We make drive components for the radio-control trade, on our own part-making lines and hand assembly benches. Builders of large model cars and robot joints ask us for a stronger steering drive, so we want a large metal-gear RC servo.

1. At 6 V it must stall at no less than 3.24 N m and turn 60° unloaded in 0.21 s. It runs on 4.5 to 7.2 V.
2. It must hold or move 3.3 kg on a 33 mm arm without a time limit, in air up to 40 °C, and take a 130 N linkage pull on a 25 mm horn.
3. A pulse of 500 to 2,500 µs commands 180° of travel. A fault must not let the output wind round and wreck the position sensing.
4. It hangs in a frame opening of 61 x 31 mm, with a relief 10 wide and 3 deep at the output end for the lead. Four screws on a 69 x 17 mm pattern hold it through rubber grommets that seat in 5.5 mm holes. There is room for 55 mm below the frame's face and 21 mm above it.
5. It takes our 25-tooth horns, 7.1 mm across, with an M3 centre screw.
6. It uses our 300 mm three-wire lead: 1.4 mm wires, a plug at 2.54 mm pitch, rated 3 A lasting and 5 A peak.
7. Mass: 190 g at most.
8. It works outdoors in dust, grit and splashes. No immersion rating is needed.
9. The motor, the position sensing and whatever limits the travel must fit one way only, since we assemble by hand.
10. Customers strip gears. They must be able to change them with a screwdriver and no soldering.
11. We plan 30,000 a year, at a factory cost of no more than US$15 each, assembled and tested.

---

**What the motor and the ratio must do**

The lead sets the first limit. Its plug carries 5 A for a moment and 3 A for good, so I cap the motor at 4.3 A. A 280-class brushed can, 24.2 mm across and 30.5 long, gives 4.4 mN m per ampere, or about 18 mN m at that cap after its own friction. It runs at 12,500 rpm on 6 V.

With 80% gear efficiency, 3.24 N m needs a ratio of at least 3.24 / (0.018 x 0.8) = 225. The speed of 286°/s allows at most 75,000 / 286 = 262. I aim between them. A brushless motor would run cooler, but it and its driver work against the US$15 target.

Three stages would need about 6.3 : 1 each. With a 13-tooth pinion at module 0.6, that means an 82-tooth wheel of 49 mm, in a case that must pass a 31 mm opening. Four stages fit: 15:73, 13:57, 12:44 and 13:41, together 247 : 1. Stall becomes 0.018 x 247 x 0.8 = 3.55 N m, and I size the load path for that figure.

**Fitting four stages over an upright motor**

The case is 60 x 30 x 60 mm. The motor can't lie across it, because 30.5 mm exceeds even the outside width. Lying lengthwise, it would need a right-angle stage. So it stands upright at one end, with its shaft parallel to the output. The gears lie on a deck above it, the potentiometer sits under the output and the board lies near the floor.

The train folds back and forth between two 2.97 mm pins. The first and third gears share the middle pin, 16.2 mm from the output. The second gear turns on a far pin 14 mm further on, and that pin lands only 0.8 mm from the motor's axis, right over the motor pinion. I can't move it aside: the second wheel is 23.3 mm across and has less than 2 mm to the side wall. So the deck grows a hollow tower over the pinion, with the pin in its top, and the second wheel becomes a bell that drops over the tower.

**Which gears can be brass**

Working back from 3.55 N m without losses, the tooth forces are 289, 102, 27 and 6 N from the output to the motor. Dividing by face, module and a form factor of 0.35 gives about 230, 195, 90 and 40 MPa. Losses add up to a quarter at the motor end. Brass suits the last two figures, so the first and second wheels and the motor pinion are C360, which cuts fast and helps the cost. The third wheel and output gear are 42CrMo4, hardened. The three pinions on the pins are case-hardened 16MnCr5, since their few teeth meet more often than those of the wheels they drive. Positive profile shift keeps the 12- to 15-tooth pinions from being undercut.

Each of the three steel pinions ends in stub teeth pressed into a matching broached hole. The teeth carry the torque, so the joint doesn't rely on friction. All gears are turned and hobbed, which suits 30,000 sets a year.

The middle pin takes the third gear's two tooth forces on the same side. Between its bushes that bends it with about 1.47 N m: 1,470 / 2.57 mm³ = 570 MPa. Hence hardened bearing steel. Three sintered bronze bushes and the tower's own seat hold the pins' four ends. Ball bearings there would add cost for slow or lightly loaded shafts.

**The output shaft and the 130 N pull**

The pull acts at the top of the spline, 11.3 mm above the middle of the upper bearing. With 18.6 mm between bearings it puts 209 N on the upper one, and the gear adds up to 160 N: about 370 N. An 8 x 14 x 3.5 bearing has a static rating of 386 N, which leaves almost nothing in hand, so the cover gets an 8 x 16 x 4 of 710 N. The lower bearing sees about 225 N, and there the smaller one is enough.

The shaft is brass. Its narrowest solid section is the 6.2 mm neck under the spline, with 45 MPa of bending and 76 MPa of torsion, about 140 MPa combined. Half-hard C360 yields near 300. The horn screw's hole stops above this neck. An O-ring of 1 mm cord sits on it, squeezed by about a quarter in the 7.7 mm hole.

A slit D-shaft on the potentiometer springs into the shaft's lower end, so the reading has no backlash. A contactless sensor would wear less, but costs more.

A 2.5 mm pin in the output gear meets ribs in the cover at 95° each way, 5° past the commanded travel and inside the potentiometer's 220°. At 9.2 mm radius, stall presses it with 386 N. The ribs cradle the pin and are strutted to the screw pillars.

**Three shells, so that gears come out without solder**

I split the case at two levels. The cover opens the gears; the bottom cup closes the electronics and stays shut unless the motor is changed. All three shells are injection moulded in PA6-GF30. Aluminium would carry heat away better, but would add mass and machining time on every piece. The outer walls have half a degree of draft, and each long screw hole is drafted from both ends to a waist.

Silicone gaskets, 1.1 mm thick, are squeezed to 0.8 in each seam. Lands inside them take the screw force, so the squeeze doesn't depend on the assembler's wrist. The lead leaves through a rubber grommet just above the lower seam.

**On the bench**

The motor, with its pinion on, enters from below onto a peg that fits a third hole in its face, which fixes its polarity. The potentiometer has a keyed rim. The output gear sits on a hexagon with three flats set out by 0.4 mm: the one that faces the stop pin, the next one clockwise and the one opposite the pin. That gives the pin one angle and the gear one way up. The potentiometer's wires have slack, so the board can be soldered beside the case. It then goes onto the motor's terminals, and the bottom case closes.

From above go in the lower bearing, pins, first gear, second gear, output, third gear, O-ring, gasket and cover. For a gear change, six screws release the cover and the shaft slides out of its bearings. The tamper seal lies over the lower seam and stays whole unless the motor has to come out for its pinion.

**Check against the brief**

1. Torque and speed: 3.55 N m and 75,000 / 247 = 303.6°/s, or 0.20 s per 60°. Neither is shown yet: the torque needs 3.24 / (0.018 x 247) = 73% efficiency, where 80% is assumed, and the speed has 6% in hand before gear drag. Both are to be tested, as is running at both ends of the supply range. A shortfall in torque would call for a higher current cap, within the plug's 5 A, and one in speed for a lower ratio.
2. Load: 3.3 x 9.81 x 0.033 = 1.07 N m, about 1.4 A while lifting, under the lasting limit of 1.5 A only if the gears reach about 76%. Holding takes at most 1.07 / (247 x 0.0044) = 0.98 A, under the 1.2 A for a blocked motor. I estimate the winding near 146 °C in 40 °C air, which is hot. To be tested, and the motor's specification must name class F insulation (155 °C). Bearings and neck take the 130 N pull, as worked above; the plastic seats and the joint between the shells are to be tested under it. A lasting stall is cut back to 1.2 A after about 4 s, so full torque is only for short efforts.
3. Travel: met for the 180°, with stops at ±95°. Whether the plastic ribs survive a full-speed hit after a fault is to be tested. The rotor brings about 0.3 J, which stall's 386 N would absorb only over 0.8 mm, so the ribs must first be worked out for a harder blow.
4. Frame: met, with 49.3 of 55 mm below the face and 18.7 of 21 above. The relief takes the grommet, 8.6 mm wide, and 1 + 1.4 = 2.4 mm of flange and folded lead. Gaskets that stood 0.15 mm proud of the case would bulge about 0.7 mm once squeezed, where the gap is 0.5, and could brush the opening on the way in. So their outer edge lies 0.25 mm inside the case's outline, 0.4 mm further in, which leaves at most 0.7 - 0.4 = 0.3 mm of bulge. The narrower seal has to pass the splash test.
5. Horn: 25 teeth, 7.1 mm, M3. Met.
6. Lead: met, 4.3 A peak and 1.5 A lasting.
7. Mass: the budget is 157 g. My tally of the pieces is nearer 169 g, still to be weighed. Met either way, under the 190 g allowed.
8. Dirt and splashes: to be tested. The case screws have no seals, and that is the likeliest leak.
9. One-way fit: met for motor, potentiometer body and stop. One raised flat would fix the stop's angle, but the output gear could still be pressed on upside down, with the pin pointing away from the ribs. With three, the hexagon measures 10.3, 9.9 and 9.5 mm across its flats. A gear turned over meets these widths in the wrong order, so at least one is 0.4 mm too tight, where the press fit takes 0.03. The pin's hole stops 0.75 mm short of the gear's lower face, or the pin could still be pressed in from there. The hand-soldered wires are told apart only by colour, so the potentiometer can still be connected backwards. That is a miss until it is bought ready-wired, with a keyed plug for the board.
10. Gear change: met for the output gear, which is changed together with its shaft, and for the three gears on the pins, each changed as a pressed pair. Missed for the motor pinion, which stays with the soldered motor. The board must grip the motor's terminals in push-on contacts instead, so that a motor with a fresh pinion can be screwed in; contacts that carry 4.3 A and fit under the board have to be found.
11. Cost: not costed. Pieces, assembly and testing have to be priced against the US$15. Moulded shells, brushed motor, potentiometer, brass wheels and bronze bushes serve it.

One more point is open: the second wheel's teeth hang below the bore that guides them, so wear there will show as wobble first. How much of it the mesh bears is still to be worked out.

The model that follows doesn't yet have the plug-in motor or the potentiometer's keyed plug. Please don't release it before both are in.

design.py (build123d, millimetres) builds the pieces and their assembly, and ends with product, the parts list, where each made piece names the folder of its shop programs. Its other words: bodies: what moves as one, the first standing still; joins: how the copies of a body hold; joints: a tree, each at 0 in the pose drawn; stops: copies that meet at the end of a range; couples: gears, screws, belts and cables; cables: drawn only; order: each copy with the way it comes from, and how far; show: about six seconds of the product at work; yearly: how many are made in a year; spec: the ratings, loads, sizes and flows of such a product; drives: what moves each axis; tools: tool points with their payload. Part 1 of 2:

FILE: design.py
"""Giant-scale metal-gear position servo: 4.5 to 7.2 V, 3.24 N m and 0.21 s/60 deg at 6 V."""

from collections import namedtuple
from math import acos, cos, radians, sin, sqrt, tan

from build123d import *


# ---- Case. Its three shells share one datum, the middle of the underside; the output end is +y.
LENGTH, WIDTH, HEIGHT = 60, 30, 60
CORNER_R = 3
DRAFT = 0.5
EDGE_R, LEAD_IN, EDGE_BREAK = 0.3, 0.3, 0.15
PRESS = 0.03  # interference of the press fits in metal
WALL, ROOF_T, FLOOR_T, DECK_T, INSIDE_R = 1.6, 2, 1.8, 2.2, 0.6
LOWER_SEAM, UPPER_SEAM, SEAM_GAP = 24.5, 39.5, 0.8
BOTTOM_RIM, MIDDLE_FOOT = LOWER_SEAM - SEAM_GAP / 2, LOWER_SEAM + SEAM_GAP / 2
MIDDLE_TOP, DECK = UPPER_SEAM - SEAM_GAP / 2, UPPER_SEAM + SEAM_GAP / 2
ROOF, UNDER_DECK = HEIGHT - ROOF_T, DECK - DECK_T
LIP_PLAY, LIP_T, LIP_H, LIP_LEAD = 0.1, 1.1, 1.2, 5  # lips pilot cover and bottom case
LIP_INSET = WALL + LIP_PLAY
GASKET_T, GASKET_INSET, GASKET_EDGE_R = 1.1, 0.25, 0.5  # free thickness; the seam squeezes it by about a quarter, and the inset leaves room for the bulge

# ---- Axes
OUTPUT_Y = 15
Gear = namedtuple("Gear", "module teeth shift face backlash pressure_angle", defaults=(0.04, 20))  # backlash: each gear's share
MOTOR_PINION, FIRST_WHEEL = Gear(0.3, 15, 0.3, 2.5), Gear(0.3, 73, -0.3, 1.5)
FIRST_PINION, SECOND_WHEEL = Gear(0.4, 13, 0.4, 3.1), Gear(0.4, 57, -0.4, 2.2)
SECOND_PINION, THIRD_WHEEL = Gear(0.5, 12, 0.4, 5.8), Gear(0.5, 44, -0.4, 3)
THIRD_PINION, OUTPUT_GEAR = Gear(0.6, 13, 0.4, 6.3), Gear(0.6, 41, -0.4, 6)


def centres(pinion, wheel):
    return pinion.module * (pinion.teeth + wheel.teeth) / 2


MIDDLE_Y = OUTPUT_Y - centres(THIRD_PINION, OUTPUT_GEAR)
FAR_Y = MIDDLE_Y - centres(SECOND_PINION, THIRD_WHEEL)
MOTOR_Y = MIDDLE_Y - centres(MOTOR_PINION, FIRST_WHEEL)
OUTPUT, MIDDLE, FAR, MOTOR = [(0, y) for y in (OUTPUT_Y, MIDDLE_Y, FAR_Y, MOTOR_Y)]
STALL_TORQUE = 3.24  # N m at 6 V
TRAVEL, COMMAND = 95, 90  # to each hard stop, and to each end of the pulse's range
PEAK_AMPS, LASTING_AMPS, BLOCKED_AMPS = 4.3, 1.5, 1.2  # what the controller lets through the motor: cold, hot and turning, hot and blocked
RATED_ARM = 33  # the longest horn on which the payload is held for good

# ---- Gear cover
SLOPE_Y, SLOPE_ANGLE, CREASE_R = -21.3, 30, 2
BOSS_D, BOSS_H, BOSS_FLANK, SHAFT_HOLE_D = 15.2, 1.8, 57, 7.7
RIB_W, RIB_H, RIB_FLANK, RIB_BOSS_D = 4.8, 1.1, 45, 7.8
# The tabs lie on a frame. Its opening is 61 x 31, with a relief 10 wide and 3 deep at the output end for the grommet and the folded lead.
TAB_SPAN, TAB_W, TAB_T, TAB_Z, TAB_R, TAB_ROOT = 76.4, 27.8, 3.3, 49.3, 0.5, 1
MOUNT_PITCH, MOUNT_D, MOUNT_SLOT = (17, 69), 5.5, 4  # for screws in rubber mounting grommets
LABEL_SIZE, LABEL_DOWN, RECESS_SIZE, FILM_T = (16, 7.4), 5.4, (17.4, 7.8), 0.2
SEAL_SIZE, SEAL_X, SEAL_Z, FILM_R = (10, 6), 1, 24, 0.5
BEARING_RING_D, BUSH_BOSS_D, WEB_T = 19.4, 9, 1.2
STOP_R, STOP_D, STOP_L, STOP_PROUD, STOP_HOLE_D = 9.2, 2.5, 8, 3.5, 2.48  # stop pin
STOP_RIB_T, STOP_RIB_CLEAR, STOP_CRADLE, STRUT_T = 2.4, 0.5, 0.6, 2.2

# ---- Screws
SCREW_X, SCREW_END_Y, SCREW_MID_Y = 12, 27, 6
BACK_SCREWS, MID_SCREWS, SLOPE_SCREWS = [[(-SCREW_X, y), (SCREW_X, y)] for y in (SCREW_END_Y, SCREW_MID_Y, -SCREW_END_Y)]
CORNER_SCREWS = BACK_SCREWS + SLOPE_SCREWS
WELL_D, TOP_SEAT, SLOPE_SEAT, SEAT_T = 4.4, 57.8, 53.8, 1.6
SCREW_D, SCREW_HEAD_D, SCREW_HEAD_H = 2, 3.8, 1.65
CLEAR_D, PILOT_D, PILOT_DEPTH = 2.2, 1.65, 8.5
COVER_WAIST, BOTTOM_WAIST = 48, 13  # each long screw hole is two drafted halves that meet here
TOP_SCREW_L, SLOPE_SCREW_L, BOTTOM_SCREW_L, POT_SCREW_L, MOTOR_SCREW_L = 25, 20, 28, 6, 8
PILLAR_R, SLIM_PILLAR_R, COLLAR_R = 2.6, 2.15, 3.2
NOTCH_R, NOTCH_H = 2.5, 2.3

# ---- Bearings, pins and bushes
Bearing = namedtuple("Bearing", "name d width inner_ring shoulder_hole")  # the case's shoulder bears on the outer ring only
LOWER_BEARING, UPPER_BEARING = Bearing("MR148", 14, 3.5, 9.9, 12.4), Bearing("618/8", 16, 4, 10.4, 14.2)  # open, of static ratings 386 and 710 N
BEARING_BORE, BEARING_PRESS, SHOULDER_RELIEF = 8, 0.06, 0.3  # each is pressed to its shoulder by its outer ring
END_PLAY = 0.2  # of the shaft, between the two inner rings
LOWER_BEARING_Z, UPPER_BEARING_Z = DECK - LOWER_BEARING.width, 54.7
BORE_D, PIN_PLAY, MIDDLE_PIN_L, FAR_PIN_L = 3, 0.03, 21.2, 15
PIN_D = BORE_D - PIN_PLAY
BUSH_SEAT_D, BUSH_PRESS, BUSH_L, BUSH_PROUD = 6, 0.08, 3.6, 0.1
BUSH_FLUTES, FLUTE_D = 12, 0.6
LOWER_BUSH_Z, UPPER_BUSH_Z, FAR_BUSH_Z = DECK + BUSH_PROUD - BUSH_L, UPPER_BEARING_Z - BUSH_PROUD, 55.4
TOWER_D, TOWER_STEP, TOWER_NECK_D, TOWER_TOP, TOWER_CLEAR = 9.6, 44.5, 7, 47, 0.3
FAR_PIN_Z, FAR_PIN_PRESS, PINION_ROOM_TOP = 43.5, 0.02, 42.4  # a light press; two blind seats trap each pin
FAR_SEAT_D = PIN_D - FAR_PIN_PRESS
UPPER_SHOULDER_Z = UPPER_BEARING_Z + UPPER_BEARING.width
STOP_RIB_FROM = UPPER_BEARING.d / 2 + LEAD_IN + 0.1  # the stop ribs stand clear of the bearing's way in

# ---- Gears. Each pinion ends in stub teeth that are pressed into its wheel.
Stub = namedtuple("Stub", "d length pilot")
FIRST_STUB, SECOND_STUB, THIRD_STUB = Stub(5.4, 1.7, 4.8), Stub(6.2, 2.4, 5.5), Stub(8.2, 3.2, 7.2)
FIRST_Z, SECOND_Z, THIRD_Z = DECK + BUSH_PROUD, TOWER_TOP, 44.9  # lower ends of the pinions
BELL_D, BELL_H, BELL_BORE, BELL_DEPTH = 14.5, 7.2, 11.5, 5  # hub of the second wheel
MOTOR_PINION_Z = 39.5

# ---- Output shaft
SHAFT_TOP = 68
SPLINE_TEETH, SPLINE_D, SPLINE_ROOT_D, SPLINE_L = 25, 7.1, 6.3, 6.2  # the 25-tooth serration of this servo's horns
SPLINE_LAND, SPLINE_FLAT = 0.2, 0.4  # at tip and root; the hob leaves the teeth slimmer than the horn's vees
OUTPUT_GEAR_Z = 44.8
SHOULDER_D, COLLAR_D, COLLAR_T, HEX_AF, HEX_R, HEX_LEAD = 9.2, 12, 2, 9.5, 0.8, 0.8
KEY_FLATS = (0.4, 0.4, 0, 0.4, 0, 0)  # how far each flat is set out, clockwise from the one that faces the stop pin; a gear turned over doesn't fit
JOURNAL_D = BEARING_BORE - 0.01  # slides into the bearings, so that the gears can be changed
JOURNAL_L, CONE_ANGLE, NECK_D, NECK_R = 3.9, 30, 6.2, 1  # the solid, rounded neck seats the O-ring and lets the spline's hob run out
SHAFT_RING = (6, 1)  # bore and cord of the O-ring
HORN_THREAD, HORN_MOUTH, HORN_THREAD_L, HORN_DRILL, HORN_DRILL_L = 3, 3.3, 5, 2.5, 6  # takes an M3 horn screw
SOCKET_PINCH, SOCKET_L, SOCKET_DRILL, SOCKET_DRILL_L = 0.04, 4.5, 2.9, 12  # springs a slit 4 mm D-shaft together, so that it has no backlash
# Steps of the output shaft, from its lower end
SHAFT_L = SHAFT_TOP - LOWER_BEARING_Z
HEX_Z = OUTPUT_GEAR_Z - LOWER_BEARING_Z
HEX_TOP = HEX_Z + OUTPUT_GEAR.face
JOURNAL_Z = UPPER_BEARING_Z - END_PLAY - LOWER_BEARING_Z
CONE_Z = JOURNAL_Z + JOURNAL_L
NECK_Z = CONE_Z + (JOURNAL_D - NECK_D) / 2 / tan(radians(CONE_ANGLE))
SPLINE_Z = SHAFT_L - SPLINE_L
NECK_TOP = SPLINE_Z - sqrt(NECK_R ** 2 - (NECK_R - (SPLINE_D - NECK_D) / 2) ** 2)

# ---- Motor, potentiometer and board
MOTOR_D, MOTOR_L, MOTOR_FACE, MOTOR_SHAFT_D = 24.2, 30.5, 35.4, 2  # 280-class can
MOTOR_BOSS_D, MOTOR_BOSS_H, MOTOR_TAIL_D, MOTOR_TAIL_H = 6.2, 1.6, 8, 2
MOTOR_PILOT_D, MOTOR_SCREW_X, MOTOR_THREAD_L, MOTOR_PAD_D = 6.3, 8, 4, 5
ARMATURE_D, ARMATURE_L, AIR_GAP = 15, 16, 0.3
TERMINAL_X, TERMINAL_SIZE = 8.5, (0.4, 1.8, 2.5)
BULKHEAD_T, BULKHEAD_Z, MOTOR_BAY_D = 1.4, 28, 24.6  # the bay takes cans up to 24.4 x 30.8
PEG_Y, PEG_D, PEG_L, PEG_HOLE_D = -6, 1.8, 1.2, 2.2  # a peg in the can's third face hole fixes the motor's polarity
POT_D, POT_H, POT_FACE, POT_POCKET_D, POT_BOSS_Z = 13, 6, 34.9, 13.2, 32.6
POT_SCREW_X, POT_EAR_W, POT_EAR_T = 9.3, 4.4, 0.8
POT_SHAFT_D, POT_SHAFT_FLAT, POT_SHAFT_L, POT_SLIT_W, POT_SLIT_L = 4, 1.5, 5.5, 0.6, 4
POT_KEY, POT_KEY_PLAY = (2, 2), 0.15  # a key on its rim lets it into its pocket one way only
LUG_Y, LUG_SIZE = -4.5, (1, 0.3, 3)
MOTOR_SCREWS = [(x, MOTOR_Y) for x in (-MOTOR_SCREW_X, MOTOR_SCREW_X)]
POT_SCREWS = [(x, OUTPUT_Y) for x in (-POT_SCREW_X, POT_SCREW_X)]
BOARD_SIZE, BOARD_T, BOARD_Z, BOARD_NOTCH, BOARD_R, BOARD_HOLE_D = (26, 56), 1, 3.4, 4, 1, 8.5
BOARD_TOP = BOARD_Z + BOARD_T
LEG_X, LEG_SIZE, LEG_ROOT = 11.7, (2.8, 2.2), 30  # two legs hold the board's middle down while its corners lie on ledges
PITCH = 2.54
LEAD_PAD_Y, POT_PAD_X, POT_PAD_Y, TERMINAL_HOLE_D, LEAD_HOLE_D, POT_HOLE_D = 25, -11.5, 18.5, 2, 1, 0.8
MOTOR_PADS = [(x, MOTOR_Y) for x in (-TERMINAL_X, TERMINAL_X)]
LEAD_PADS = [(k * PITCH, LEAD_PAD_Y) for k in (1, 0, -1)]  # ground, supply, signal
POT_PADS = [(POT_PAD_X, POT_PAD_Y + k * PITCH) for k in (1, 0, -1)]  # 4 V, wiper, ground

# ---- Lead
WIRE_D, POT_WIRE_D = 1.4, 0.8
POT_BIGHT = [(-1, 5, 19), (-5, 1.5, 16.5), (-8.5, 5, 14.5), (-10, 13, 12.5)]  # lets the board be soldered beside the case
GROMMET_W, GROMMET_H, GROMMET_FLANGE = 6.6, 3.6, 1  # its notch and its flanges
GROMMET_SQUEEZE, LEAD_GRIP = 0.2, 0.1  # a side: over the notch, and under each wire
LEAD_Z, LEAD_RISE_Y = MIDDLE_FOOT + GROMMET_H / 2, 21.5
PLUG_SIZE, PLUG_AT, PLUG_TILT, PLUG_TURN, PLUG_ROLL = (2.4, 14, 7.9), (-56.8, -0.3), 11, -10, -3  # three-pole servo plug, 2.54 pitch
PLUG_GRIP, PLUG_LATCHES, PLUG_STEP = 6, (3.4, 9), 0.25  # length of its raised grip; where its latch panel is sunk; the height of both
# The middle wire from the grommet on: x, y, z, and the ribbon's lean from upright.
LEAD_LOOP = [(0, 35, LEAD_Z, 90), (0, 45, 27, 70), (0, 55, 27, 45), (-5, 67, 26, 20), (-12, 71.5, 25, 5), (-22, 72.5, 24, 0),
             (-32.5, 69, 23, 0), (-43.5, 60.5, 22, 0), (-52.5, 49.5, 21, 0), (-54.5, 37.5, 19, -10), (-53, 24, 17, -10), (-49.5, 13, 15, -10),
             (-44, 8.5, 14, 0), (-35, 10.5, 13, 15), (-23.5, 19.5, 12, 10), (-15.5, 32.5, 11, 15), (-12.5, 45.5, 10, 15), (-15, 57.5, 9, 10),
             (-23, 68, 8, 10), (-31.5, 71.5, 8, 10), (-40.5, 68, 8, 0), (-47, 59, 9, 0), (-50.5, 43, 11, 0), (-52, 26, 10, 0)]

ON_BASE = (Align.CENTER, Align.CENTER, Align.MIN)
UNDER_TOP = (Align.CENTER, Align.CENTER, Align.MAX)


# ---- Sketches that several pieces share

def level(z):
    return Plane.XY.offset(z)


def drafted(height):
    """How far a wall leans in over that height."""
    return height * tan(radians(DRAFT))


def tapered(plan, height, angle=DRAFT):
    """A level plan drawn up, or down if the height is negative, with walls that lean in."""
    prisms = []
    for face in plan.faces():
        prism = Solid.extrude(face, (0, 0, height))
        walls = [f for f in prism.faces() if abs(f.normal_at().Z) < 0.5]
        prisms.append(prism.draft(walls, Plane(face.center(), z_dir=(0, 0, height)), angle))
    return prisms


def outline(z, inset=0):
    """The plan of the case."""
    with BuildSketch(level(z)) as plan:
        RectangleRounded(WIDTH - 2 * inset, LENGTH - 2 * inset, max(CORNER_R - inset, 1))
    return plan.sketch


def discs(z, d, *places):
    with BuildSketch(level(z)) as plan:
        with Locations(*places or [(0, 0)]):
            Circle(d / 2)
    return plan.sketch


def pillars(z, r, places):
    """Screw bosses of radius r, each run out into its wall or corner."""
    with BuildSketch(level(z)) as plan:
        for x, y in places:
            out_x, out_y = (r if x > 0 else -r), (r if y > 0 else -r)
            if abs(y) == SCREW_END_Y:
                with Locations((x + out_x, y + out_y)):
                    RectangleRounded(4 * r, 4 * r, r)
            else:
                with Locations((x + out_x, y)):
                    SlotOverall(4 * r, 2 * r)
    return plan.sketch


def lips(z, gaps):
    """The locating lip, broken where the other shell's pillars stand."""
    with BuildSketch(level(z)) as plan:
        add(outline(0, LIP_INSET))
        add(outline(0, LIP_INSET + LIP_T), mode=Mode.SUBTRACT)
        add(pillars(0, COLLAR_R + LEAD_IN, gaps), mode=Mode.SUBTRACT)
    return plan.sketch


def section(*points):
    """Half the section of a round piece, from (diameter, z) corners."""
    with BuildSketch(Plane.XZ) as half:
        Polygon(*[(d / 2, z) for d, z in points], align=None)
    return half.sketch


def slope(depth=0):
    """The cover's sloping face, or a plane so far under it."""
    normal = (0, -sin(radians(SLOPE_ANGLE)), cos(radians(SLOPE_ANGLE)))
    return Plane((0, SLOPE_Y, HEIGHT), (1, 0, 0), normal).offset(-depth)


def tip_d(gear):
    return gear.module * (gear.teeth + 2 + 2 * gear.shift)


def root_d(gear):
    return tip_d(gear) - 4.5 * gear.module


def flank(gear, d, tooth, side):
    """The point at diameter d on one involute flank; tooth 0 points along +x."""
    alpha, pitch_d = radians(gear.pressure_angle), gear.module * gear.teeth
    thickness = gear.module * (radians(90) + 2 * gear.shift * tan(alpha)) - gear.backlash
    roll = acos(min(pitch_d * cos(alpha) / d, 1))
    angle = radians(360 * tooth / gear.teeth) + side * (thickness / pitch_d + tan(alpha) - alpha - tan(roll) + roll)
    return d / 2 * cos(angle), d / 2 * sin(angle)


def teeth(gear, z=0):
    root, tip = root_d(gear), tip_d(gear)
    with BuildLine() as tooth:
        for side in (-1, 1):
            ThreePointArc(*[flank(gear, d, 0, side) for d in (root, (root + tip) / 2, tip)])
        RadiusArc(flank(gear, tip, 0, -1), flank(gear, tip, 0, 1), -tip / 2)
        RadiusArc(flank(gear, root, 0, 1), flank(gear, root, 1, -1), -root / 2)
    with BuildSketch(level(z)) as plan:
        make_face([edge.rotate(Axis.Z, 360 * k / gear.teeth) for k in range(gear.teeth) for edge in tooth.edges()])
    return plan.sketch


def serration(pinion, stub):
    """Corners of the broached hole that takes a pinion's stub teeth."""
    steps = (stub.pilot, (stub.pilot + stub.d) / 2, stub.d)
    return [flank(pinion, d, k, side) for k in range(pinion.teeth) for side in (-1, 1) for d in steps[::-side]]


def d_shape(flat):
    with BuildSketch() as plan:
        Circle(POT_SHAFT_D / 2)
        with Locations((flat, 0)):
            Rectangle(POT_SHAFT_D, POT_SHAFT_D, align=(Align.MIN, Align.CENTER), mode=Mode.SUBTRACT)
    return plan.sketch


def pot_key(z, play=0):
    """The key on the potentiometer's rim, or with play its notch."""
    with BuildSketch(level(z)) as plan:
        with Locations((0, -POT_D / 2)):
            Rectangle(*[side + 2 * play for side in POT_KEY])
    return plan.sketch


def mouth(d, z, way, size=LEAD_IN):
    """The section of a lead-in at a bore's mouth; way is +1 where the bore runs up from z."""
    return section((0, z), (d + 2 * size, z), (d, z + way * size), (0, z + way * size))


# ---- Case

def rim_edges(shell):
    """The edges between the walls and the roof with its slope."""
    walls = [face for face in shell.faces() if abs(face.normal_at().Z) < 0.1]
    return list({edge for face in walls for edge in face.edges() if edge.bounding_box().min.Z > TAB_Z})


def stop_ribs():
    """Each cradles the stop pin at one end of its travel, and is strutted against the middle screw's pillar."""
    with BuildSketch(level(ROOF)) as plan:
        for side, pillar in zip((1, -1), MID_SCREWS):
            end, behind = Location(OUTPUT, side * TRAVEL), -side * ((STOP_D + STOP_RIB_T) / 2 - STOP_CRADLE)
            with Locations(end * Pos(behind, STOP_RIB_FROM)):
                Rectangle(STOP_RIB_T, WIDTH / 2, align=(Align.CENTER, Align.MIN))
            heel = (end * Pos(behind, STOP_RIB_FROM + STRUT_T / 2)).position
            SlotCenterPoint((heel + Vector(pillar)) / 2, pillar, STRUT_T)
            with Locations(end * Pos(0, STOP_R)):
                Circle(STOP_D / 2, mode=Mode.SUBTRACT)
    return plan.sketch


def cover_room():
    """The hollow of the gear cover, with its seats and screw holes."""
    with BuildPart() as room:
        add(tapered(outline(DECK, WALL), ROOF - DECK))
        split(bisect_by=slope(ROOF_T), keep=Keep.BOTTOM)
        fillet(room.faces().sort_by(Axis.Z)[-1].edges().sort_by(Axis.Y)[0], CREASE_R)
        fillet(rim_edges(room), INSIDE_R)
        # Screw pillars; the middle pair is slim where it passes the gears
        add(tapered(pillars(ROOF, COLLAR_R, CORNER_SCREWS), DECK - ROOF), mode=Mode.SUBTRACT)
        add(tapered(pillars(ROOF, SLIM_PILLAR_R, MID_SCREWS), DECK - ROOF), mode=Mode.SUBTRACT)
        add(tapered(pillars(ROOF, COLLAR_R, MID_SCREWS), TOP_SEAT - SEAT_T - ROOF), mode=Mode.SUBTRACT)
        # Bearing ring and bush bosses, tied by webs
        with BuildSketch(level(ROOF), mode=Mode.PRIVATE) as bosses:
            with Locations(OUTPUT):
                Circle(BEARING_RING_D / 2)
            with Locations(MIDDLE):
                Circle(BUSH_BOSS_D / 2)
                Rectangle(WEB_T, OUTPUT_Y - MIDDLE_Y, align=(Align.CENTER, Align.MIN))
        add(tapered(bosses.sketch, UPPER_BEARING_Z - ROOF), mode=Mode.SUBTRACT)
        with BuildSketch(level(ROOF), mode=Mode.PRIVATE) as far_boss:
            with Locations(FAR):
                Circle(BUSH_BOSS_D / 2)
                Rectangle(WEB_T, MIDDLE_Y - FAR_Y, align=(Align.CENTER, Align.MIN))
        add(tapered(far_boss.sketch, FAR_BUSH_Z + BUSH_PROUD - ROOF), mode=Mode.SUBTRACT)
        add(tapered(stop_ribs(), OUTPUT_GEAR_Z + OUTPUT_GEAR.face + STOP_RIB_CLEAR - ROOF), mode=Mode.SUBTRACT)
        # Seats
        seats = [(OUTPUT, UPPER_BEARING.d - BEARING_PRESS, UPPER_BEARING_Z, UPPER_SHOULDER_Z),
                 *[(place, BUSH_SEAT_D, z + BUSH_PROUD, z + BUSH_L) for place, z in ((MIDDLE, UPPER_BUSH_Z), (FAR, FAR_BUSH_Z))]]
        for place, d, rim, top in seats:
            extrude(discs(rim, d, place), top - rim)
            add(tapered(discs(rim, d + 2 * LEAD_IN, place), LEAD_IN, 45))
        add(tapered(discs(UPPER_SHOULDER_Z, UPPER_BEARING.shoulder_hole, OUTPUT), SHOULDER_RELIEF))
        add(tapered(discs(UPPER_SHOULDER_Z + SHOULDER_RELIEF, SHAFT_HOLE_D + 2 * LEAD_IN, OUTPUT), LEAD_IN + EDGE_BREAK, 45))
        add(tapered(discs(COVER_WAIST, CLEAR_D, *CORNER_SCREWS, *MID_SCREWS), DECK - COVER_WAIST, -DRAFT))
    return room.part


def under_tabs():
    """What the mould's lower half takes off each end, where the wall is drafted downward from the tab."""
    with BuildPart() as ends:
        with Locations(*[(0, y, DECK) for y in (-LENGTH / 2, LENGTH / 2)]):
            Box(2 * WIDTH, 2 * CORNER_R, TAB_Z - DECK, align=ON_BASE)
        add(tapered(outline(TAB_Z, drafted(TAB_Z - DECK)), DECK - TAB_Z), mode=Mode.SUBTRACT)
    return ends.part


def tabs():
    """Both mounting tabs with the bevel at their roots."""
    with BuildPart() as plate:
        with BuildSketch(level(TAB_Z + TAB_T + TAB_ROOT), mode=Mode.PRIVATE) as plan:
            Rectangle(TAB_W, TAB_SPAN)
            with GridLocations(*MOUNT_PITCH, 2, 2):
                Circle(MOUNT_D / 2, mode=Mode.SUBTRACT)
            with GridLocations(MOUNT_PITCH[0], TAB_SPAN, 2, 2):
                Rectangle(MOUNT_SLOT, TAB_SPAN - MOUNT_PITCH[1], mode=Mode.SUBTRACT)
            ends = plan.vertices().group_by(Axis.Y)
            fillet(ends[0] + ends[-1], TAB_R)
        add(tapered(plan.sketch, -TAB_T - TAB_ROOT, -DRAFT))
        with BuildPart(mode=Mode.INTERSECT):
            with Locations((0, 0, TAB_Z)):
                Box(WIDTH, 2 * TAB_SPAN, TAB_T, align=ON_BASE)
            add(tapered(outline(TAB_Z + TAB_T, drafted(TAB_Z - DECK) - TAB_ROOT + EDGE_BREAK), TAB_ROOT, 45))
    return plate.part


def make_gear_cover():
    with BuildPart() as cover:
        add(tapered(outline(DECK), HEIGHT - DECK))
        split(bisect_by=slope(), keep=Keep.BOTTOM)
        fillet(cover.faces().sort_by(Axis.Z)[-1].edges().sort_by(Axis.Y)[0], CREASE_R)
        fillet(rim_edges(cover), EDGE_R)
        add(under_tabs(), mode=Mode.SUBTRACT)
        add(tabs())
        # Shaft boss, and the rib over the two gear pins
        add(tapered(discs(HEIGHT, BOSS_D, OUTPUT), BOSS_H, BOSS_FLANK))
        with BuildSketch(level(HEIGHT), mode=Mode.PRIVATE) as rib:
            SlotCenterPoint((0, (OUTPUT_Y + FAR_Y) / 2), FAR, RIB_W)
        add(tapered(rib.sketch, RIB_H, RIB_FLANK))
        add(tapered(discs(HEIGHT, RIB_BOSS_D, MIDDLE), RIB_H + EDGE_BREAK, RIB_FLANK + 10))
        with BuildSketch(slope(FILM_T)):
            with Locations((0, -LABEL_DOWN)):
                RectangleRounded(*RECESS_SIZE, EDGE_R)
        extrude(amount=1, dir=(0, 0, 1), mode=Mode.SUBTRACT)
        add(cover_room(), mode=Mode.SUBTRACT)
        add(tapered(discs(HEIGHT + BOSS_H, SHAFT_HOLE_D, OUTPUT), ROOF - HEIGHT - BOSS_H), mode=Mode.SUBTRACT)
        for screws, seat in ((BACK_SCREWS + MID_SCREWS, TOP_SEAT), (SLOPE_SCREWS, SLOPE_SEAT)):
            add(tapered(discs(HEIGHT, WELL_D, *screws), seat - HEIGHT), mode=Mode.SUBTRACT)
            add(tapered(discs(COVER_WAIST, CLEAR_D, *screws), seat - COVER_WAIST, -DRAFT), mode=Mode.SUBTRACT)
    return cover.part


def middle_room():
    """The hollow under the deck, with its seats, pilot holes and the lead's notch."""
    foot = BOTTOM_RIM - LIP_H
    with BuildPart() as room:
        add(tapered(outline(BOTTOM_RIM, LIP_INSET + LIP_T), UNDER_DECK - BOTTOM_RIM))
        fillet(room.edges().group_by(Axis.Z)[-1], INSIDE_R)
        add(tapered(pillars(UNDER_DECK, PILLAR_R, CORNER_SCREWS), BOTTOM_RIM - UNDER_DECK), mode=Mode.SUBTRACT)
        add(tapered(pillars(UNDER_DECK, SLIM_PILLAR_R, MID_SCREWS), LEG_ROOT - UNDER_DECK), mode=Mode.SUBTRACT)
        add(tapered(legs(LEG_ROOT), BOTTOM_RIM - LEG_ROOT), mode=Mode.SUBTRACT)
        # The motor's bay, its seat with the peg, the boss of the middle bush, and a bulkhead beside the can
        add(tapered(discs(MOTOR_FACE, MOTOR_BAY_D, MOTOR), foot - MOTOR_FACE, -DRAFT))
        with BuildSketch(level(UNDER_DECK), mode=Mode.PRIVATE) as seat:
            with Locations(MOTOR):
                Circle(TOWER_D / 2)
                Rectangle(WIDTH, WEB_T + 1)
            with Locations(*MOTOR_SCREWS):
                Circle(MOTOR_PAD_D / 2)
            with Locations((0, MOTOR_Y + PEG_Y)):
                Circle(PEG_D)
            with Locations(MIDDLE):
                Circle(BUSH_BOSS_D / 2)
        add(tapered(seat.sketch, MOTOR_FACE - UNDER_DECK), mode=Mode.SUBTRACT)
        add(tapered(discs(MOTOR_FACE, PEG_D, (0, MOTOR_Y + PEG_Y)), -PEG_L, LIP_LEAD), mode=Mode.SUBTRACT)
        with BuildSketch(level(UNDER_DECK), mode=Mode.PRIVATE) as bulkhead:
            with Locations((0, MOTOR_Y + MOTOR_BAY_D / 2)):
                Rectangle(WIDTH, BULKHEAD_T, align=(Align.CENTER, Align.MIN))
        add(tapered(bulkhead.sketch, BULKHEAD_Z - UNDER_DECK), mode=Mode.SUBTRACT)
        extrude(discs(MOTOR_FACE, MOTOR_PILOT_D, MOTOR), PINION_ROOM_TOP - MOTOR_FACE)
        add(tapered(discs(MOTOR_FACE, MOTOR_PILOT_D + 2 * LEAD_IN, MOTOR), LEAD_IN, 45))
        # Bearing ring, with the potentiometer's pocket and screw bosses under it
        add(tapered(discs(UNDER_DECK, LOWER_BEARING.d + 2 * DECK_T, OUTPUT), POT_BOSS_Z - UNDER_DECK), mode=Mode.SUBTRACT)
        add(tapered(pillars(UNDER_DECK, SLIM_PILLAR_R, POT_SCREWS), POT_BOSS_Z - UNDER_DECK), mode=Mode.SUBTRACT)
        extrude(discs(POT_BOSS_Z, POT_POCKET_D, OUTPUT), POT_FACE - POT_BOSS_Z)
        add(tapered(discs(POT_BOSS_Z, POT_POCKET_D + 2 * LEAD_IN, OUTPUT), LEAD_IN, 45))
        add(tapered(pot_key(POT_BOSS_Z, POT_KEY_PLAY).moved(Location(OUTPUT)), POT_FACE - POT_BOSS_Z))
        add(tapered(discs(POT_BOSS_Z, PILOT_D, *POT_SCREWS), POT_SCREW_L))
        add(tapered(discs(BOTTOM_RIM, PILOT_D, *CORNER_SCREWS), DECK - PILOT_DEPTH - BOTTOM_RIM))
        with BuildSketch(level(foot), mode=Mode.PRIVATE) as notch:
            with Locations((0, LENGTH / 2 - WALL)):
                Rectangle(GROMMET_W, 2 * CORNER_R)
        add(tapered(notch.sketch, MIDDLE_FOOT + GROMMET_H - foot))
    return room.part


def legs(z):
    with BuildSketch(level(z)) as plan:
        with Locations((-LEG_X, SCREW_MID_Y), (LEG_X, SCREW_MID_Y)):
            Rectangle(*LEG_SIZE)
    return plan.sketch


def tower():
    """Carries the far pin over the motor pinion; one side is scooped out for the first wheel."""
    with BuildPart() as post:
        add(tapered(discs(DECK, TOWER_D, MOTOR), TOWER_STEP - DECK))
        add(tapered(discs(TOWER_STEP, TOWER_NECK_D, FAR), TOWER_TOP - TOWER_STEP))
        scoop_d = tip_d(FIRST_WHEEL) + 2 * (TOWER_CLEAR + drafted(TOWER_TOP - DECK))
        add(tapered(discs(TOWER_TOP, scoop_d, MIDDLE), DECK - TOWER_TOP), mode=Mode.SUBTRACT)
        extrude(discs(FAR_PIN_Z, FAR_SEAT_D, FAR), TOWER_TOP - FAR_PIN_Z, mode=Mode.SUBTRACT)
        add(tapered(discs(TOWER_TOP, FAR_SEAT_D + 2 * LEAD_IN, FAR), -LEAD_IN, 45), mode=Mode.SUBTRACT)
    return post.part


def make_middle_case():
    with BuildPart() as case:
        add(tapered(outline(MIDDLE_FOOT), MIDDLE_TOP - MIDDLE_FOOT))
        # Lands inside the gaskets take the screws' force and fix the seams' gap
        extrude(outline(MIDDLE_TOP, LIP_INSET), SEAM_GAP)
        extrude(outline(MIDDLE_FOOT, LIP_INSET), -SEAM_GAP)
        add(tapered(lips(DECK, CORNER_SCREWS + MID_SCREWS), LIP_H, LIP_LEAD))
        add(tapered(lips(BOTTOM_RIM, CORNER_SCREWS), -LIP_H, LIP_LEAD))
        add(tower())
        add(middle_room(), mode=Mode.SUBTRACT)
        add(tapered(legs(LEG_ROOT), BOARD_TOP - LEG_ROOT))
        for place, d, floor in ((OUTPUT, LOWER_BEARING.d - BEARING_PRESS, LOWER_BEARING_Z), (MIDDLE, BUSH_SEAT_D, LOWER_BUSH_Z)):
            extrude(discs(floor, d, place), DECK - floor, mode=Mode.SUBTRACT)
            add(tapered(discs(DECK, d + 2 * LEAD_IN, place), -LEAD_IN, 45), mode=Mode.SUBTRACT)
        add(tapered(discs(LOWER_BEARING_Z, LOWER_BEARING.shoulder_hole, OUTPUT), POT_FACE - LOWER_BEARING_Z), mode=Mode.SUBTRACT)
        add(tapered(discs(DECK, PILOT_D, *CORNER_SCREWS, *MID_SCREWS), -PILOT_DEPTH), mode=Mode.SUBTRACT)
        extrude(discs(DECK, CLEAR_D, *MOTOR_SCREWS), MOTOR_FACE - DECK, mode=Mode.SUBTRACT)
    return case.part


def bottom_room():
    """The hollow of the bottom case, with the board's ledges and the screw holes."""
    with BuildPart() as room:
        add(tapered(outline(BOTTOM_RIM, WALL), FLOOR_T - BOTTOM_RIM))
        fillet(room.edges().group_by(Axis.Z)[0], INSIDE_R)
        add(tapered(pillars(FLOOR_T, PILLAR_R, CORNER_SCREWS), BOTTOM_RIM - FLOOR_T), mode=Mode.SUBTRACT)
        add(tapered(pillars(FLOOR_T, NOTCH_R + WALL, CORNER_SCREWS), BOARD_Z - FLOOR_T), mode=Mode.SUBTRACT)
        add(tapered(discs(BOTTOM_WAIST, CLEAR_D, *CORNER_SCREWS), BOTTOM_RIM - BOTTOM_WAIST, -DRAFT))
    return room.part


def make_bottom_case():
    with BuildPart() as case:
        add(tapered(outline(BOTTOM_RIM), -BOTTOM_RIM))
        fillet(case.edges().group_by(Axis.Z)[0], EDGE_R)
        add(tapered(pillars(NOTCH_H, NOTCH_R, CORNER_SCREWS), -NOTCH_H, -DRAFT), mode=Mode.SUBTRACT)
        add(bottom_room(), mode=Mode.SUBTRACT)
        add(tapered(discs(BOTTOM_WAIST, CLEAR_D, *CORNER_SCREWS), NOTCH_H - BOTTOM_WAIST, -DRAFT), mode=Mode.SUBTRACT)
    return case.part


def make_gasket():
    with BuildPart() as gasket:
        extrude(outline(0, GASKET_INSET), GASKET_T / 2, both=True)
        fillet(gasket.edges().filter_by(Axis.Z, reverse=True).filter_by(lambda e: abs(e.center().Z) > GASKET_T / 4), GASKET_EDGE_R)
        extrude(outline(0, LIP_INSET), GASKET_T, both=True, mode=Mode.SUBTRACT)
    return gasket.part


def make_grommet():
    """Its origin is where the lead's middle wire passes the outside of the wall."""
    wall = LIP_INSET + LIP_T + drafted(2 * GROMMET_H)
    with BuildPart() as grommet:
        with Locations((0, -wall / 2, -GROMMET_H / 2)):
            Box(GROMMET_W + 2 * GROMMET_SQUEEZE, wall, GROMMET_H + GROMMET_SQUEEZE, align=ON_BASE)
        with BuildSketch(level(-GROMMET_H / 2)):
            with Locations((0, GROMMET_FLANGE / 2), (0, -wall - GROMMET_FLANGE / 2)):
                RectangleRounded(GROMMET_W + 2 * GROMMET_FLANGE, GROMMET_FLANGE, EDGE_R)
        extrude(amount=GROMMET_H + GROMMET_FLANGE)
        extrude(lead_slot(), 2 * wall, both=True, mode=Mode.SUBTRACT)
    return grommet.part


def lead_slot():
    """It follows the ribbon's three wires and grips them."""
    with BuildSketch(Plane.XZ) as slot:
        Rectangle(2 * WIRE_D, WIRE_D / 2)
        with GridLocations(WIRE_D, 0, 3, 1):
            Circle(WIRE_D / 2 - LEAD_GRIP)
    return slot.sketch


def make_type_label():
    with BuildPart() as label:
        with BuildSketch():
            RectangleRounded(*LABEL_SIZE, FILM_R)
        extrude(amount=FILM_T)
    return label.part


def make_tamper_seal():
    with BuildPart() as seal:
        with BuildSketch():
            RectangleRounded(*SEAL_SIZE, FILM_R)
        extrude(amount=FILM_T)
    return seal.part


# ---- Gear train

def make_motor_pinion():
    with BuildPart() as pinion:
        extrude(teeth(MOTOR_PINION), MOTOR_PINION.face)
        extrude(discs(0, MOTOR_SHAFT_D), MOTOR_PINION.face, mode=Mode.SUBTRACT)
        revolve(mouth(MOTOR_SHAFT_D, 0, 1, EDGE_BREAK), Axis.Z, mode=Mode.SUBTRACT)
    return pinion.part


def stub_pinion(gear, stub):
    """A pinion that stands on its stub teeth."""
    length, d = stub.length + gear.face, stub.d + PRESS
    with BuildPart() as pinion:
        extrude(teeth(gear), length)
        revolve(section((d - 2 * EDGE_BREAK, 0), (2 * d, 0), (2 * d, stub.length), (d, stub.length), (d, EDGE_BREAK)), Axis.Z, mode=Mode.SUBTRACT)
        extrude(discs(0, BORE_D), length, mode=Mode.SUBTRACT)
        for z, way in ((0, 1), (length, -1)):
            revolve(mouth(BORE_D, z, way, EDGE_BREAK), Axis.Z, mode=Mode.SUBTRACT)
    return pinion.part


def make_first_pinion():
    return stub_pinion(FIRST_PINION, FIRST_STUB)


def make_second_pinion():
    return stub_pinion(SECOND_PINION, SECOND_STUB)


def make_third_pinion():
    return stub_pinion(THIRD_PINION, THIRD_STUB)


def serrated_hole(pinion, stub):
    with BuildSketch() as hole:
        Polygon(*serration(pinion, stub), align=None)
    return hole.sketch


def flat_wheel(gear, pinion, stub):
    """A plain wheel; the pinion's shoulder bears on one of its faces."""
    with BuildPart() as wheel:
        extrude(teeth(gear), gear.face)
        extrude(serrated_hole(pinion, stub), gear.face, mode=Mode.SUBTRACT)
    return wheel.part


def make_first_wheel():
    return flat_wheel(FIRST_WHEEL, FIRST_PINION, FIRST_STUB)


def make_third_wheel():
    return flat_wheel(THIRD_WHEEL, THIRD_PINION, THIRD_STUB)


def make_second_wheel():
    """A bell that covers the tower."""
    with BuildPart() as wheel:
        extrude(teeth(SECOND_WHEEL), SECOND_WHEEL.face)
        extrude(discs(0, BELL_D), BELL_H)
        chamfer(wheel.edges().sort_by(Axis.Z)[-1], LEAD_IN)
        extrude(discs(0, BELL_BORE), BELL_DEPTH, mode=Mode.SUBTRACT)
        revolve(mouth(BELL_BORE, 0, 1), Axis.Z, mode=Mode.SUBTRACT)
        extrude(serrated_hole(SECOND_PINION, SECOND_STUB), BELL_H, mode=Mode.SUBTRACT)
    return wheel.part


def hexagon_corners():
    """The centres of its rounded corners, clockwise from the flat that faces the stop pin."""
    reach, corners = [HEX_AF / 2 - HEX_R + out for out in KEY_FLATS], []
    for k, (near, far) in enumerate(zip(reach, reach[1:] + reach[:1])):
        x, turn = (far - near / 2) / cos(radians(30)), radians(60 * k)
        corners.append((x * cos(turn) + near * sin(turn), near * cos(turn) - x * sin(turn)))
    return corners


def hexagon(z, oversize=0):
    with BuildSketch(level(z)) as plan:
        Polygon(*reversed(hexagon_corners()), align=None)
        offset(amount=HEX_R + oversize / 2)
    return plan.sketch


def make_output_gear():
    with BuildPart() as gear:
        extrude(teeth(OUTPUT_GEAR), OUTPUT_GEAR.face)
        extrude(hexagon(0), OUTPUT_GEAR.face, mode=Mode.SUBTRACT)
        revolve(mouth(HEX_AF, 0, 1, HEX_LEAD), Axis.Z, mode=Mode.SUBTRACT)
        # The stop pin's hole is blind, so that the pin goes in from the upper face only
        floor = OUTPUT_GEAR.face + STOP_PROUD - STOP_L
        hole = section((0, OUTPUT_GEAR.face), (STOP_HOLE_D, OUTPUT_GEAR.face), (STOP_HOLE_D, floor), (0, floor - drill_point(STOP_HOLE_D)))
        revolve(hole.moved(Location((0, STOP_R, 0))), Axis((0, STOP_R, 0), (0, 0, 1)), mode=Mode.SUBTRACT)
    return gear.part


def drill_point(d):
    return d / 2 / tan(radians(59))


def spline_gaps(z):
    """Vees with a flat root; they leave a land on each tooth."""
    opening = radians(360 / SPLINE_TEETH) * SPLINE_D / 2 - SPLINE_LAND
    root, flare = (SPLINE_ROOT_D / 2, SPLINE_FLAT / 2), (SPLINE_D / 2, opening / 2)
    with BuildSketch(level(z)) as plan:
        with PolarLocations(0, SPLINE_TEETH):
            Polygon(*[(x, -y) for x, y in (root, flare)], flare, root, align=None)
    return plan.sketch


def make_output_shaft():
    with BuildSketch(Plane.XZ) as half:
        with BuildLine():
            corners = [(SPLINE_D, SPLINE_Z), (SPLINE_D, SHAFT_L - LEAD_IN), (SPLINE_D - 2 * LEAD_IN, SHAFT_L), (0, SHAFT_L),
                       (0, 0), (JOURNAL_D - 2 * LEAD_IN, 0), (JOURNAL_D, LEAD_IN), (JOURNAL_D, LOWER_BEARING.width),
                       (SHOULDER_D, LOWER_BEARING.width), (SHOULDER_D, HEX_Z - COLLAR_T), (COLLAR_D, HEX_Z - COLLAR_T), (COLLAR_D, HEX_Z),
                       (SHOULDER_D, HEX_Z), (SHOULDER_D, JOURNAL_Z), (JOURNAL_D, JOURNAL_Z), (JOURNAL_D, CONE_Z), (NECK_D, NECK_Z), (NECK_D, NECK_TOP)]
            steps = Polyline(*[(d / 2, z) for d, z in corners])
            RadiusArc(steps @ 1, steps @ 0, NECK_R)
        make_face()
        fillet(half.vertices().sort_by_distance((NECK_D / 2, NECK_Z))[0], NECK_R)
    with BuildPart() as shaft:
        revolve(half.sketch, Axis.Z)
        extrude(hexagon(HEX_Z, PRESS), OUTPUT_GEAR.face)
        extrude(spline_gaps(NECK_TOP), SHAFT_L - NECK_TOP, mode=Mode.SUBTRACT)
        # Horn screw's hole
        floor = SHAFT_L - HORN_DRILL_L
        revolve(section((0, SHAFT_L), (HORN_THREAD, SHAFT_L), (HORN_THREAD, SHAFT_L - HORN_THREAD_L), (HORN_DRILL, SHAFT_L - HORN_THREAD_L),
                        (HORN_DRILL, floor), (0, floor - drill_point(HORN_DRILL))), Axis.Z, mode=Mode.SUBTRACT)
        revolve(mouth(HORN_THREAD, SHAFT_L, -1, (HORN_MOUTH - HORN_THREAD) / 2), Axis.Z, mode=Mode.SUBTRACT)
        # Potentiometer's socket; the pilot hole behind it holds the broach's chips twice over
        revolve(section((0, 0), (SOCKET_DRILL, 0), (SOCKET_DRILL, SOCKET_DRILL_L), (0, SOCKET_DRILL_L + drill_point(SOCKET_DRILL))), Axis.Z, mode=Mode.SUBTRACT)
        extrude(d_shape(POT_SHAFT_FLAT - SOCKET_PINCH), SOCKET_L, mode=Mode.SUBTRACT)
        revolve(mouth(POT_SHAFT_D - 2 * LEAD_IN, 0, 1, 2 * LEAD_IN), Axis.Z, mode=Mode.SUBTRACT)
    return shaft.part


def pin(d, length, end=LEAD_IN):
    with BuildPart() as dowel:
        Cylinder(d / 2, length, align=ON_BASE)
        chamfer(dowel.edges().filter_by(GeomType.CIRCLE), end)
    return dowel.part


def make_middle_pin():
    return pin(PIN_D, MIDDLE_PIN_L)


def make_far_pin():
    return pin(PIN_D, FAR_PIN_L)


def bush_plan():
    """The flutes key the bush in its plastic seat."""
    with BuildSketch() as plan:
        Circle((BUSH_SEAT_D + BUSH_PRESS) / 2)
        with PolarLocations(BUSH_SEAT_D / 2 + FLUTE_D / 4, BUSH_FLUTES):
            Circle(FLUTE_D / 2, mode=Mode.SUBTRACT)
    return plan.sketch


def make_bush():
    """Its lead-ins end in small flats, so that the punches have no feather edge."""
    d, flat = BUSH_SEAT_D + BUSH_PRESS, 2 * EDGE_BREAK
    end = [(BORE_D, EDGE_BREAK), (BORE_D + flat, EDGE_BREAK), (BORE_D + 2 * flat, 0), (d - 3 * flat, 0), (d - 2 * flat, EDGE_BREAK), (d + flat, EDGE_BREAK)]
    with BuildPart() as bush:
        revolve(section(*end, *[(d, BUSH_L - z) for d, z in reversed(end)]), Axis.Z)
        extrude(bush_plan(), BUSH_L, mode=Mode.INTERSECT)
    return bush.part


def board_plan():
    """The board fills the bottom case, notched for the pillars."""
    with BuildSketch() as plan:
        Rectangle(*BOARD_SIZE)
        with GridLocations(*BOARD_SIZE, 2, 2):
            Rectangle(2 * BOARD_NOTCH, 2 * BOARD_NOTCH, mode=Mode.SUBTRACT)
        fillet(plan.vertices(), BOARD_R)
        with Locations(MOTOR):
            Circle(BOARD_HOLE_D / 2, mode=Mode.SUBTRACT)
    return plan.sketch


def make_control_board():
    with BuildPart() as board:
        extrude(board_plan(), BOARD_T)
        for d, pads in ((TERMINAL_HOLE_D, MOTOR_PADS), (LEAD_HOLE_D, LEAD_PADS), (POT_HOLE_D, POT_PADS)):
            extrude(discs(0, d, *pads), BOARD_T, mode=Mode.SUBTRACT)
    return board.part


# ---- Bought parts

def make_motor_can():
    """Its front face is z = 0."""
    with BuildPart() as can:
        Cylinder(MOTOR_D / 2, MOTOR_L, align=UNDER_TOP)
        fillet(can.edges().filter_by(GeomType.CIRCLE), 1)
        Cylinder(MOTOR_BOSS_D / 2, MOTOR_BOSS_H, align=ON_BASE)
        extrude(discs(-MOTOR_L, MOTOR_TAIL_D), -MOTOR_TAIL_H)
        with Locations(*[(x, 0, -MOTOR_L) for x, _ in MOTOR_PADS]):
            Box(*TERMINAL_SIZE, align=UNDER_TOP)
        extrude(discs(0, SCREW_D, (-MOTOR_SCREW_X, 0), (MOTOR_SCREW_X, 0)), -MOTOR_THREAD_L, mode=Mode.SUBTRACT)
        extrude(discs(0, PEG_HOLE_D, (0, PEG_Y)), -2 * PEG_L, mode=Mode.SUBTRACT)
        extrude(discs(-MOTOR_L, MOTOR_SHAFT_D + 0.06), MOTOR_L + MOTOR_BOSS_H, mode=Mode.SUBTRACT)
        with Locations((0, 0, -MOTOR_L / 2)):
            Cylinder(ARMATURE_D / 2 + AIR_GAP, ARMATURE_L + 2 * AIR_GAP, mode=Mode.SUBTRACT)
    return can.part


def make_motor_rotor():
    seat = MOTOR_PINION_Z - MOTOR_FACE
    with BuildPart() as rotor:
        extrude(discs(-MOTOR_L, MOTOR_SHAFT_D), MOTOR_L + seat)
        extrude(discs(seat, MOTOR_SHAFT_D + PRESS), MOTOR_PINION.face)
        chamfer(rotor.edges().sort_by(Axis.Z)[-1], EDGE_BREAK)
        with Locations((0, 0, -MOTOR_L / 2)):
            Cylinder(ARMATURE_D / 2, ARMATURE_L)
    return rotor.part

def make_potentiometer():
    """Its front face is z = 0."""
    with BuildPart() as pot:
        Cylinder(POT_D / 2, POT_H, align=UNDER_TOP)
        with BuildSketch(level(POT_BOSS_Z - POT_FACE)):
            SlotCenterToCenter(2 * POT_SCREW_X, POT_EAR_W)
            with GridLocations(2 * POT_SCREW_X, 0, 2, 1):
                Circle(CLEAR_D / 2, mode=Mode.SUBTRACT)
        extrude(amount=-POT_EAR_T)
        extrude(pot_key(0), POT_BOSS_Z - POT_FACE)
        with Locations((0, LUG_Y, -POT_H)), GridLocations(PITCH, 0, 3, 1):
            Box(*LUG_SIZE, align=UNDER_TOP)
        Cylinder(POT_SHAFT_D / 2 + 0.02, POT_H - 1, align=UNDER_TOP, mode=Mode.SUBTRACT)
    return pot.part


def make_potentiometer_shaft():
    with BuildPart() as shaft:
        extrude(discs(1 - POT_H, POT_SHAFT_D), POT_H - 0.5)
        extrude(d_shape(POT_SHAFT_FLAT), POT_SHAFT_L)
        with Locations((0, 0, POT_SHAFT_L)):
            Box(POT_SLIT_W, 2 * POT_SHAFT_D, POT_SLIT_L, align=UNDER_TOP, mode=Mode.SUBTRACT)
    return shaft.part


def inner_ring(bearing):
    with BuildPart() as ring:
        Cylinder(bearing.inner_ring / 2, bearing.width, align=ON_BASE)
        Cylinder(BEARING_BORE / 2, bearing.width, align=ON_BASE, mode=Mode.SUBTRACT)
        for z, way in ((0, 1), (bearing.width, -1)):
            revolve(mouth(BEARING_BORE, z, way, EDGE_BREAK), Axis.Z, mode=Mode.SUBTRACT)
    return ring.part


def outer_ring(bearing):
    """With its balls and cage."""
    with BuildPart() as ring:
        Cylinder(bearing.d / 2, bearing.width, align=ON_BASE)
        chamfer(ring.edges().filter_by(GeomType.CIRCLE), EDGE_BREAK)
        Cylinder(bearing.inner_ring / 2 + 0.03, bearing.width, align=ON_BASE, mode=Mode.SUBTRACT)
        for z in (0, bearing.width - EDGE_BREAK):
            extrude(discs(z, bearing.shoulder_hole), EDGE_BREAK, mode=Mode.SUBTRACT)
    return ring.part


def make_bearing_inner_ring():
    return inner_ring(LOWER_BEARING)


def make_bearing_outer_ring():
    return outer_ring(LOWER_BEARING)


def make_upper_bearing_inner_ring():
    return inner_ring(UPPER_BEARING)


def make_upper_bearing_outer_ring():
    return outer_ring(UPPER_BEARING)


def o_ring(bore, cord):
    with BuildPart() as ring:
        Torus((bore + cord) / 2, cord / 2)
    return ring.part


def screw(length, point, head_d=SCREW_HEAD_D):
    """A pan-head screw with a cross recess; point is the length of its tapered tip."""
    with BuildPart() as body:
        Cylinder(head_d / 2, SCREW_HEAD_H, align=ON_BASE)
        fillet(body.edges().sort_by(Axis.Z)[-1], SCREW_HEAD_H / 2)
        revolve(section((0, 0), (SCREW_D, 0), (SCREW_D, point - length), (SCREW_D - point, -length), (0, -length)), Axis.Z)
        with BuildSketch(level(SCREW_HEAD_H), mode=Mode.PRIVATE) as cross:
            Rectangle(SCREW_D, SCREW_D / 4)
            Rectangle(SCREW_D / 4, SCREW_D)
        add(tapered(cross.sketch, -SCREW_D / 2, 5), mode=Mode.SUBTRACT)
    return body.part


def make_plug():
    """Its nose is y = 0; a raised grip, a sunk latch panel, three flared sockets, three wire entries and three latch windows."""
    thick, long, wide = PLUG_SIZE
    with BuildPart() as plug:
        Box(thick, long, wide, align=(Align.CENTER, Align.MIN, Align.CENTER))
        with Locations((-thick / 2, long, 0)):
            Box(PLUG_STEP, PLUG_GRIP, wide, align=(Align.MAX, Align.MAX, Align.CENTER))
        with Locations((thick / 2, PLUG_LATCHES[0], 0)):
            Box(PLUG_STEP, PLUG_LATCHES[1] - PLUG_LATCHES[0], wide, align=(Align.MAX, Align.MIN, Align.CENTER), mode=Mode.SUBTRACT)
        for k in (-1, 0, 1):
            with Locations((0, 0, k * PITCH)):
                Box(1, long, 1, mode=Mode.SUBTRACT)
            with BuildSketch(Plane.XZ):
                with Locations((0, k * PITCH)):
                    Rectangle(1.6, 1.6)
            extrude(amount=-LEAD_IN, taper=45, mode=Mode.SUBTRACT)
            with Locations((0, long, k * PITCH)):
                Box(1.7, long / 2, 1.7, mode=Mode.SUBTRACT)
            with Locations((thick / 2, PLUG_LATCHES[0] + long / 8, k * PITCH)):
                Box(1, long / 4, 1.5, mode=Mode.SUBTRACT)
    return plug.part


# ---- Places

def meshed(driver_angle, driver, follower, bearing):
    """The angle at which a gear meshes with one that sees it in the direction bearing."""
    return bearing + 180 - 180 / follower.teeth + (bearing - driver_angle) * driver.teeth / follower.teeth


THIRD_ANGLE = meshed(0, OUTPUT_GEAR, THIRD_PINION, -90)
SECOND_ANGLE = meshed(THIRD_ANGLE, THIRD_WHEEL, SECOND_PINION, -90)
FIRST_ANGLE = meshed(SECOND_ANGLE, SECOND_WHEEL, FIRST_PINION, 90)
MOTOR_ANGLE = meshed(FIRST_ANGLE, FIRST_WHEEL, MOTOR_PINION, -90)
THIRD_SHOULDER = THIRD_Z + THIRD_PINION.face
PLUG_Z = (PLUG_SIZE[2] * cos(radians(PLUG_ROLL)) + PLUG_SIZE[0] * abs(sin(radians(PLUG_ROLL)))) / 2 * cos(radians(PLUG_TILT))
PLUG_PLACE = Pos(*PLUG_AT, PLUG_Z) * Rot(0, 0, PLUG_TURN) * Rot(PLUG_TILT, PLUG_ROLL, 0)


def at(place, z, angle=0, over=False):
    """On an axis at height z, turned by angle; over stands the piece on its head."""
    return Pos(*place, z) * Rot(0, 0, angle) * Rot(180 * over, 0, 0)


def cable(d, finish, points):
    ways = [(Vector(points[min(k + 1, len(points) - 1)]) - Vector(points[max(k - 1, 0)])).normalized() for k in range(len(points))]
    return {"d": d, "finish": finish, "through": [["case", list(p), list(way)] for p, way in zip(points, ways)]}


def lead_wire(k, finish):
    """One wire of the ribbon, from its pad to the plug; k is +1 for ground and -1 for signal."""
    x, wall = k * WIRE_D, LENGTH / 2
    points = [(k * PITCH, LEAD_PAD_Y, BOARD_TOP), (k * PITCH, LEAD_PAD_Y, BOARD_TOP + 3), (x, LEAD_RISE_Y + 0.5, LEAD_Z - 10),
              (x, LEAD_RISE_Y, LEAD_Z - 5), (x, LEAD_RISE_Y + 1.5, LEAD_Z - 1.5), (x, LEAD_RISE_Y + 5, LEAD_Z), (x, wall, LEAD_Z)]
    for before, (*here, lean), after in zip([points[-1], *LEAD_LOOP], LEAD_LOOP, [*LEAD_LOOP[1:], PLUG_AT]):
        right = Vector(after[1] - before[1], before[0] - after[0], 0).normalized()
        points.append(tuple(Vector(here) + (right * sin(radians(lean)) + Vector(0, 0, cos(radians(lean)))) * x))
    points += [tuple((PLUG_PLACE * Pos(0, PLUG_SIZE[1] + out, z)).position) for out, z in ((6, 1.4 * x), (0, k * PITCH), (-3, k * PITCH))]
    return cable(WIRE_D, finish, points)


def pot_wire(k, finish):
    """From a lug of the potentiometer down to its pad, with a bight of slack; k is +1 for 4 V and -1 for ground."""
    lug, pad = Vector(k * PITCH, OUTPUT_Y + LUG_Y, POT_FACE - POT_H - LUG_SIZE[2]), Vector(*POT_PADS[1 - k], BOARD_TOP)
    drop, bight = Vector(0, 0, 3), [Vector(*place) + Vector(1, 1, 0) * k * POT_WIRE_D for place in POT_BIGHT]
    return cable(POT_WIRE_D, finish, [tuple(p) for p in (lug, lug - drop, *bight, pad + drop, pad)])


if __name__ == "__main__":
    gasket, bush = make_gasket(), make_bush()
    top_screw, slope_screw, bottom_screw, pot_screw = [screw(length, 1.6) for length in (TOP_SCREW_L, SLOPE_SCREW_L, BOTTOM_SCREW_L, POT_SCREW_L)]
    motor_screw = screw(MOTOR_SCREW_L, 0.3, 4)
    assembly = Compound(children=[
        Location() * make_middle_case(),  # Middle case-1
        Location() * make_gear_cover(),  # Gear cover-1
        Location() * make_bottom_case(),  # Bottom case-1
        *[Pos(0, 0, z) * gasket for z in (LOWER_SEAM, UPPER_SEAM)],  # Gasket
        Pos(0, LENGTH / 2, LEAD_Z) * make_grommet(),  # Grommet-1
        slope(FILM_T).location * Pos(0, -LABEL_DOWN) * make_type_label(),  # Type label-1
        Pos(SEAL_X, -LENGTH / 2, SEAL_Z) * Rot(90, 0, 0) * make_tamper_seal(),  # Tamper seal-1
        *[at(p, TOP_SEAT) * top_screw for p in BACK_SCREWS + MID_SCREWS],  # Cover screw
        *[at(p, SLOPE_SEAT) * slope_screw for p in SLOPE_SCREWS],  # Short cover screw
        *[at(p, NOTCH_H, over=True) * bottom_screw for p in CORNER_SCREWS],  # Bottom screw
        *[at(p, z) * bush for p, z in ((MIDDLE, LOWER_BUSH_Z), (MIDDLE, UPPER_BUSH_Z), (FAR, FAR_BUSH_Z))],  # Bush
        at(MIDDLE, LOWER_BUSH_Z) * make_middle_pin(),  # Middle pin-1
        at(FAR, FAR_PIN_Z) * make_far_pin(),  # Far pin-1
        at(MOTOR, MOTOR_FACE) * make_motor_can(),  # Motor can-1
        at(MOTOR, MOTOR_FACE) * make_motor_rotor(),  # Motor rotor-1
        *[at(p, DECK) * motor_screw for p in MOTOR_SCREWS],  # Motor screw
        at(MOTOR, MOTOR_PINION_Z, MOTOR_ANGLE) * make_motor_pinion(),  # Motor pinion-1
        at(MIDDLE, FIRST_Z, FIRST_ANGLE) * make_first_pinion(),  # First pinion-1
        at(MIDDLE, FIRST_Z + FIRST_STUB.length - FIRST_WHEEL.face, FIRST_ANGLE) * make_first_wheel(),  # First wheel-1
        at(FAR, SECOND_Z, SECOND_ANGLE) * make_second_pinion(),  # Second pinion-1
        at(FAR, SECOND_Z + SECOND_STUB.length - BELL_H, SECOND_ANGLE) * make_second_wheel(),  # Second wheel-1
        at(MIDDLE, THIRD_SHOULDER + THIRD_STUB.length, THIRD_ANGLE, over=True) * make_third_pinion(),  # Third pinion-1
        at(MIDDLE, THIRD_SHOULDER + THIRD_WHEEL.face, THIRD_ANGLE, over=True) * make_third_wheel(),  # Third wheel-1
        at(OUTPUT, LOWER_BEARING_Z) * make_output_shaft(),  # Output shaft-1
        at(OUTPUT, LOWER_BEARING_Z + (NECK_Z + SPLINE_Z) / 2 - EDGE_BREAK) * o_ring(*SHAFT_RING),  # Shaft O-ring-1
        at(OUTPUT, OUTPUT_GEAR_Z) * make_output_gear(),  # Output gear-1
        at((0, OUTPUT_Y + STOP_R), OUTPUT_GEAR_Z + OUTPUT_GEAR.face + STOP_PROUD - STOP_L) * pin(STOP_D, STOP_L, STOP_D / 10),  # Stop pin-1
        at(OUTPUT, LOWER_BEARING_Z) * make_bearing_inner_ring(),  # Bearing inner ring-1
        at(OUTPUT, LOWER_BEARING_Z) * make_bearing_outer_ring(),  # Bearing outer ring-1
        at(OUTPUT, UPPER_BEARING_Z) * make_upper_bearing_inner_ring(),  # Upper bearing inner ring-1
        at(OUTPUT, UPPER_BEARING_Z) * make_upper_bearing_outer_ring(),  # Upper bearing outer ring-1
        at(OUTPUT, POT_FACE) * make_potentiometer(),  # Potentiometer-1
        at(OUTPUT, POT_FACE) * make_potentiometer_shaft(),  # Potentiometer shaft-1
        *[at(p, POT_BOSS_Z - POT_EAR_T, over=True) * pot_screw for p in POT_SCREWS],  # Potentiometer screw
        Pos(0, 0, BOARD_Z) * make_control_board(),  # Control board-1
        PLUG_PLACE * make_plug(),  # Plug-1
    ])
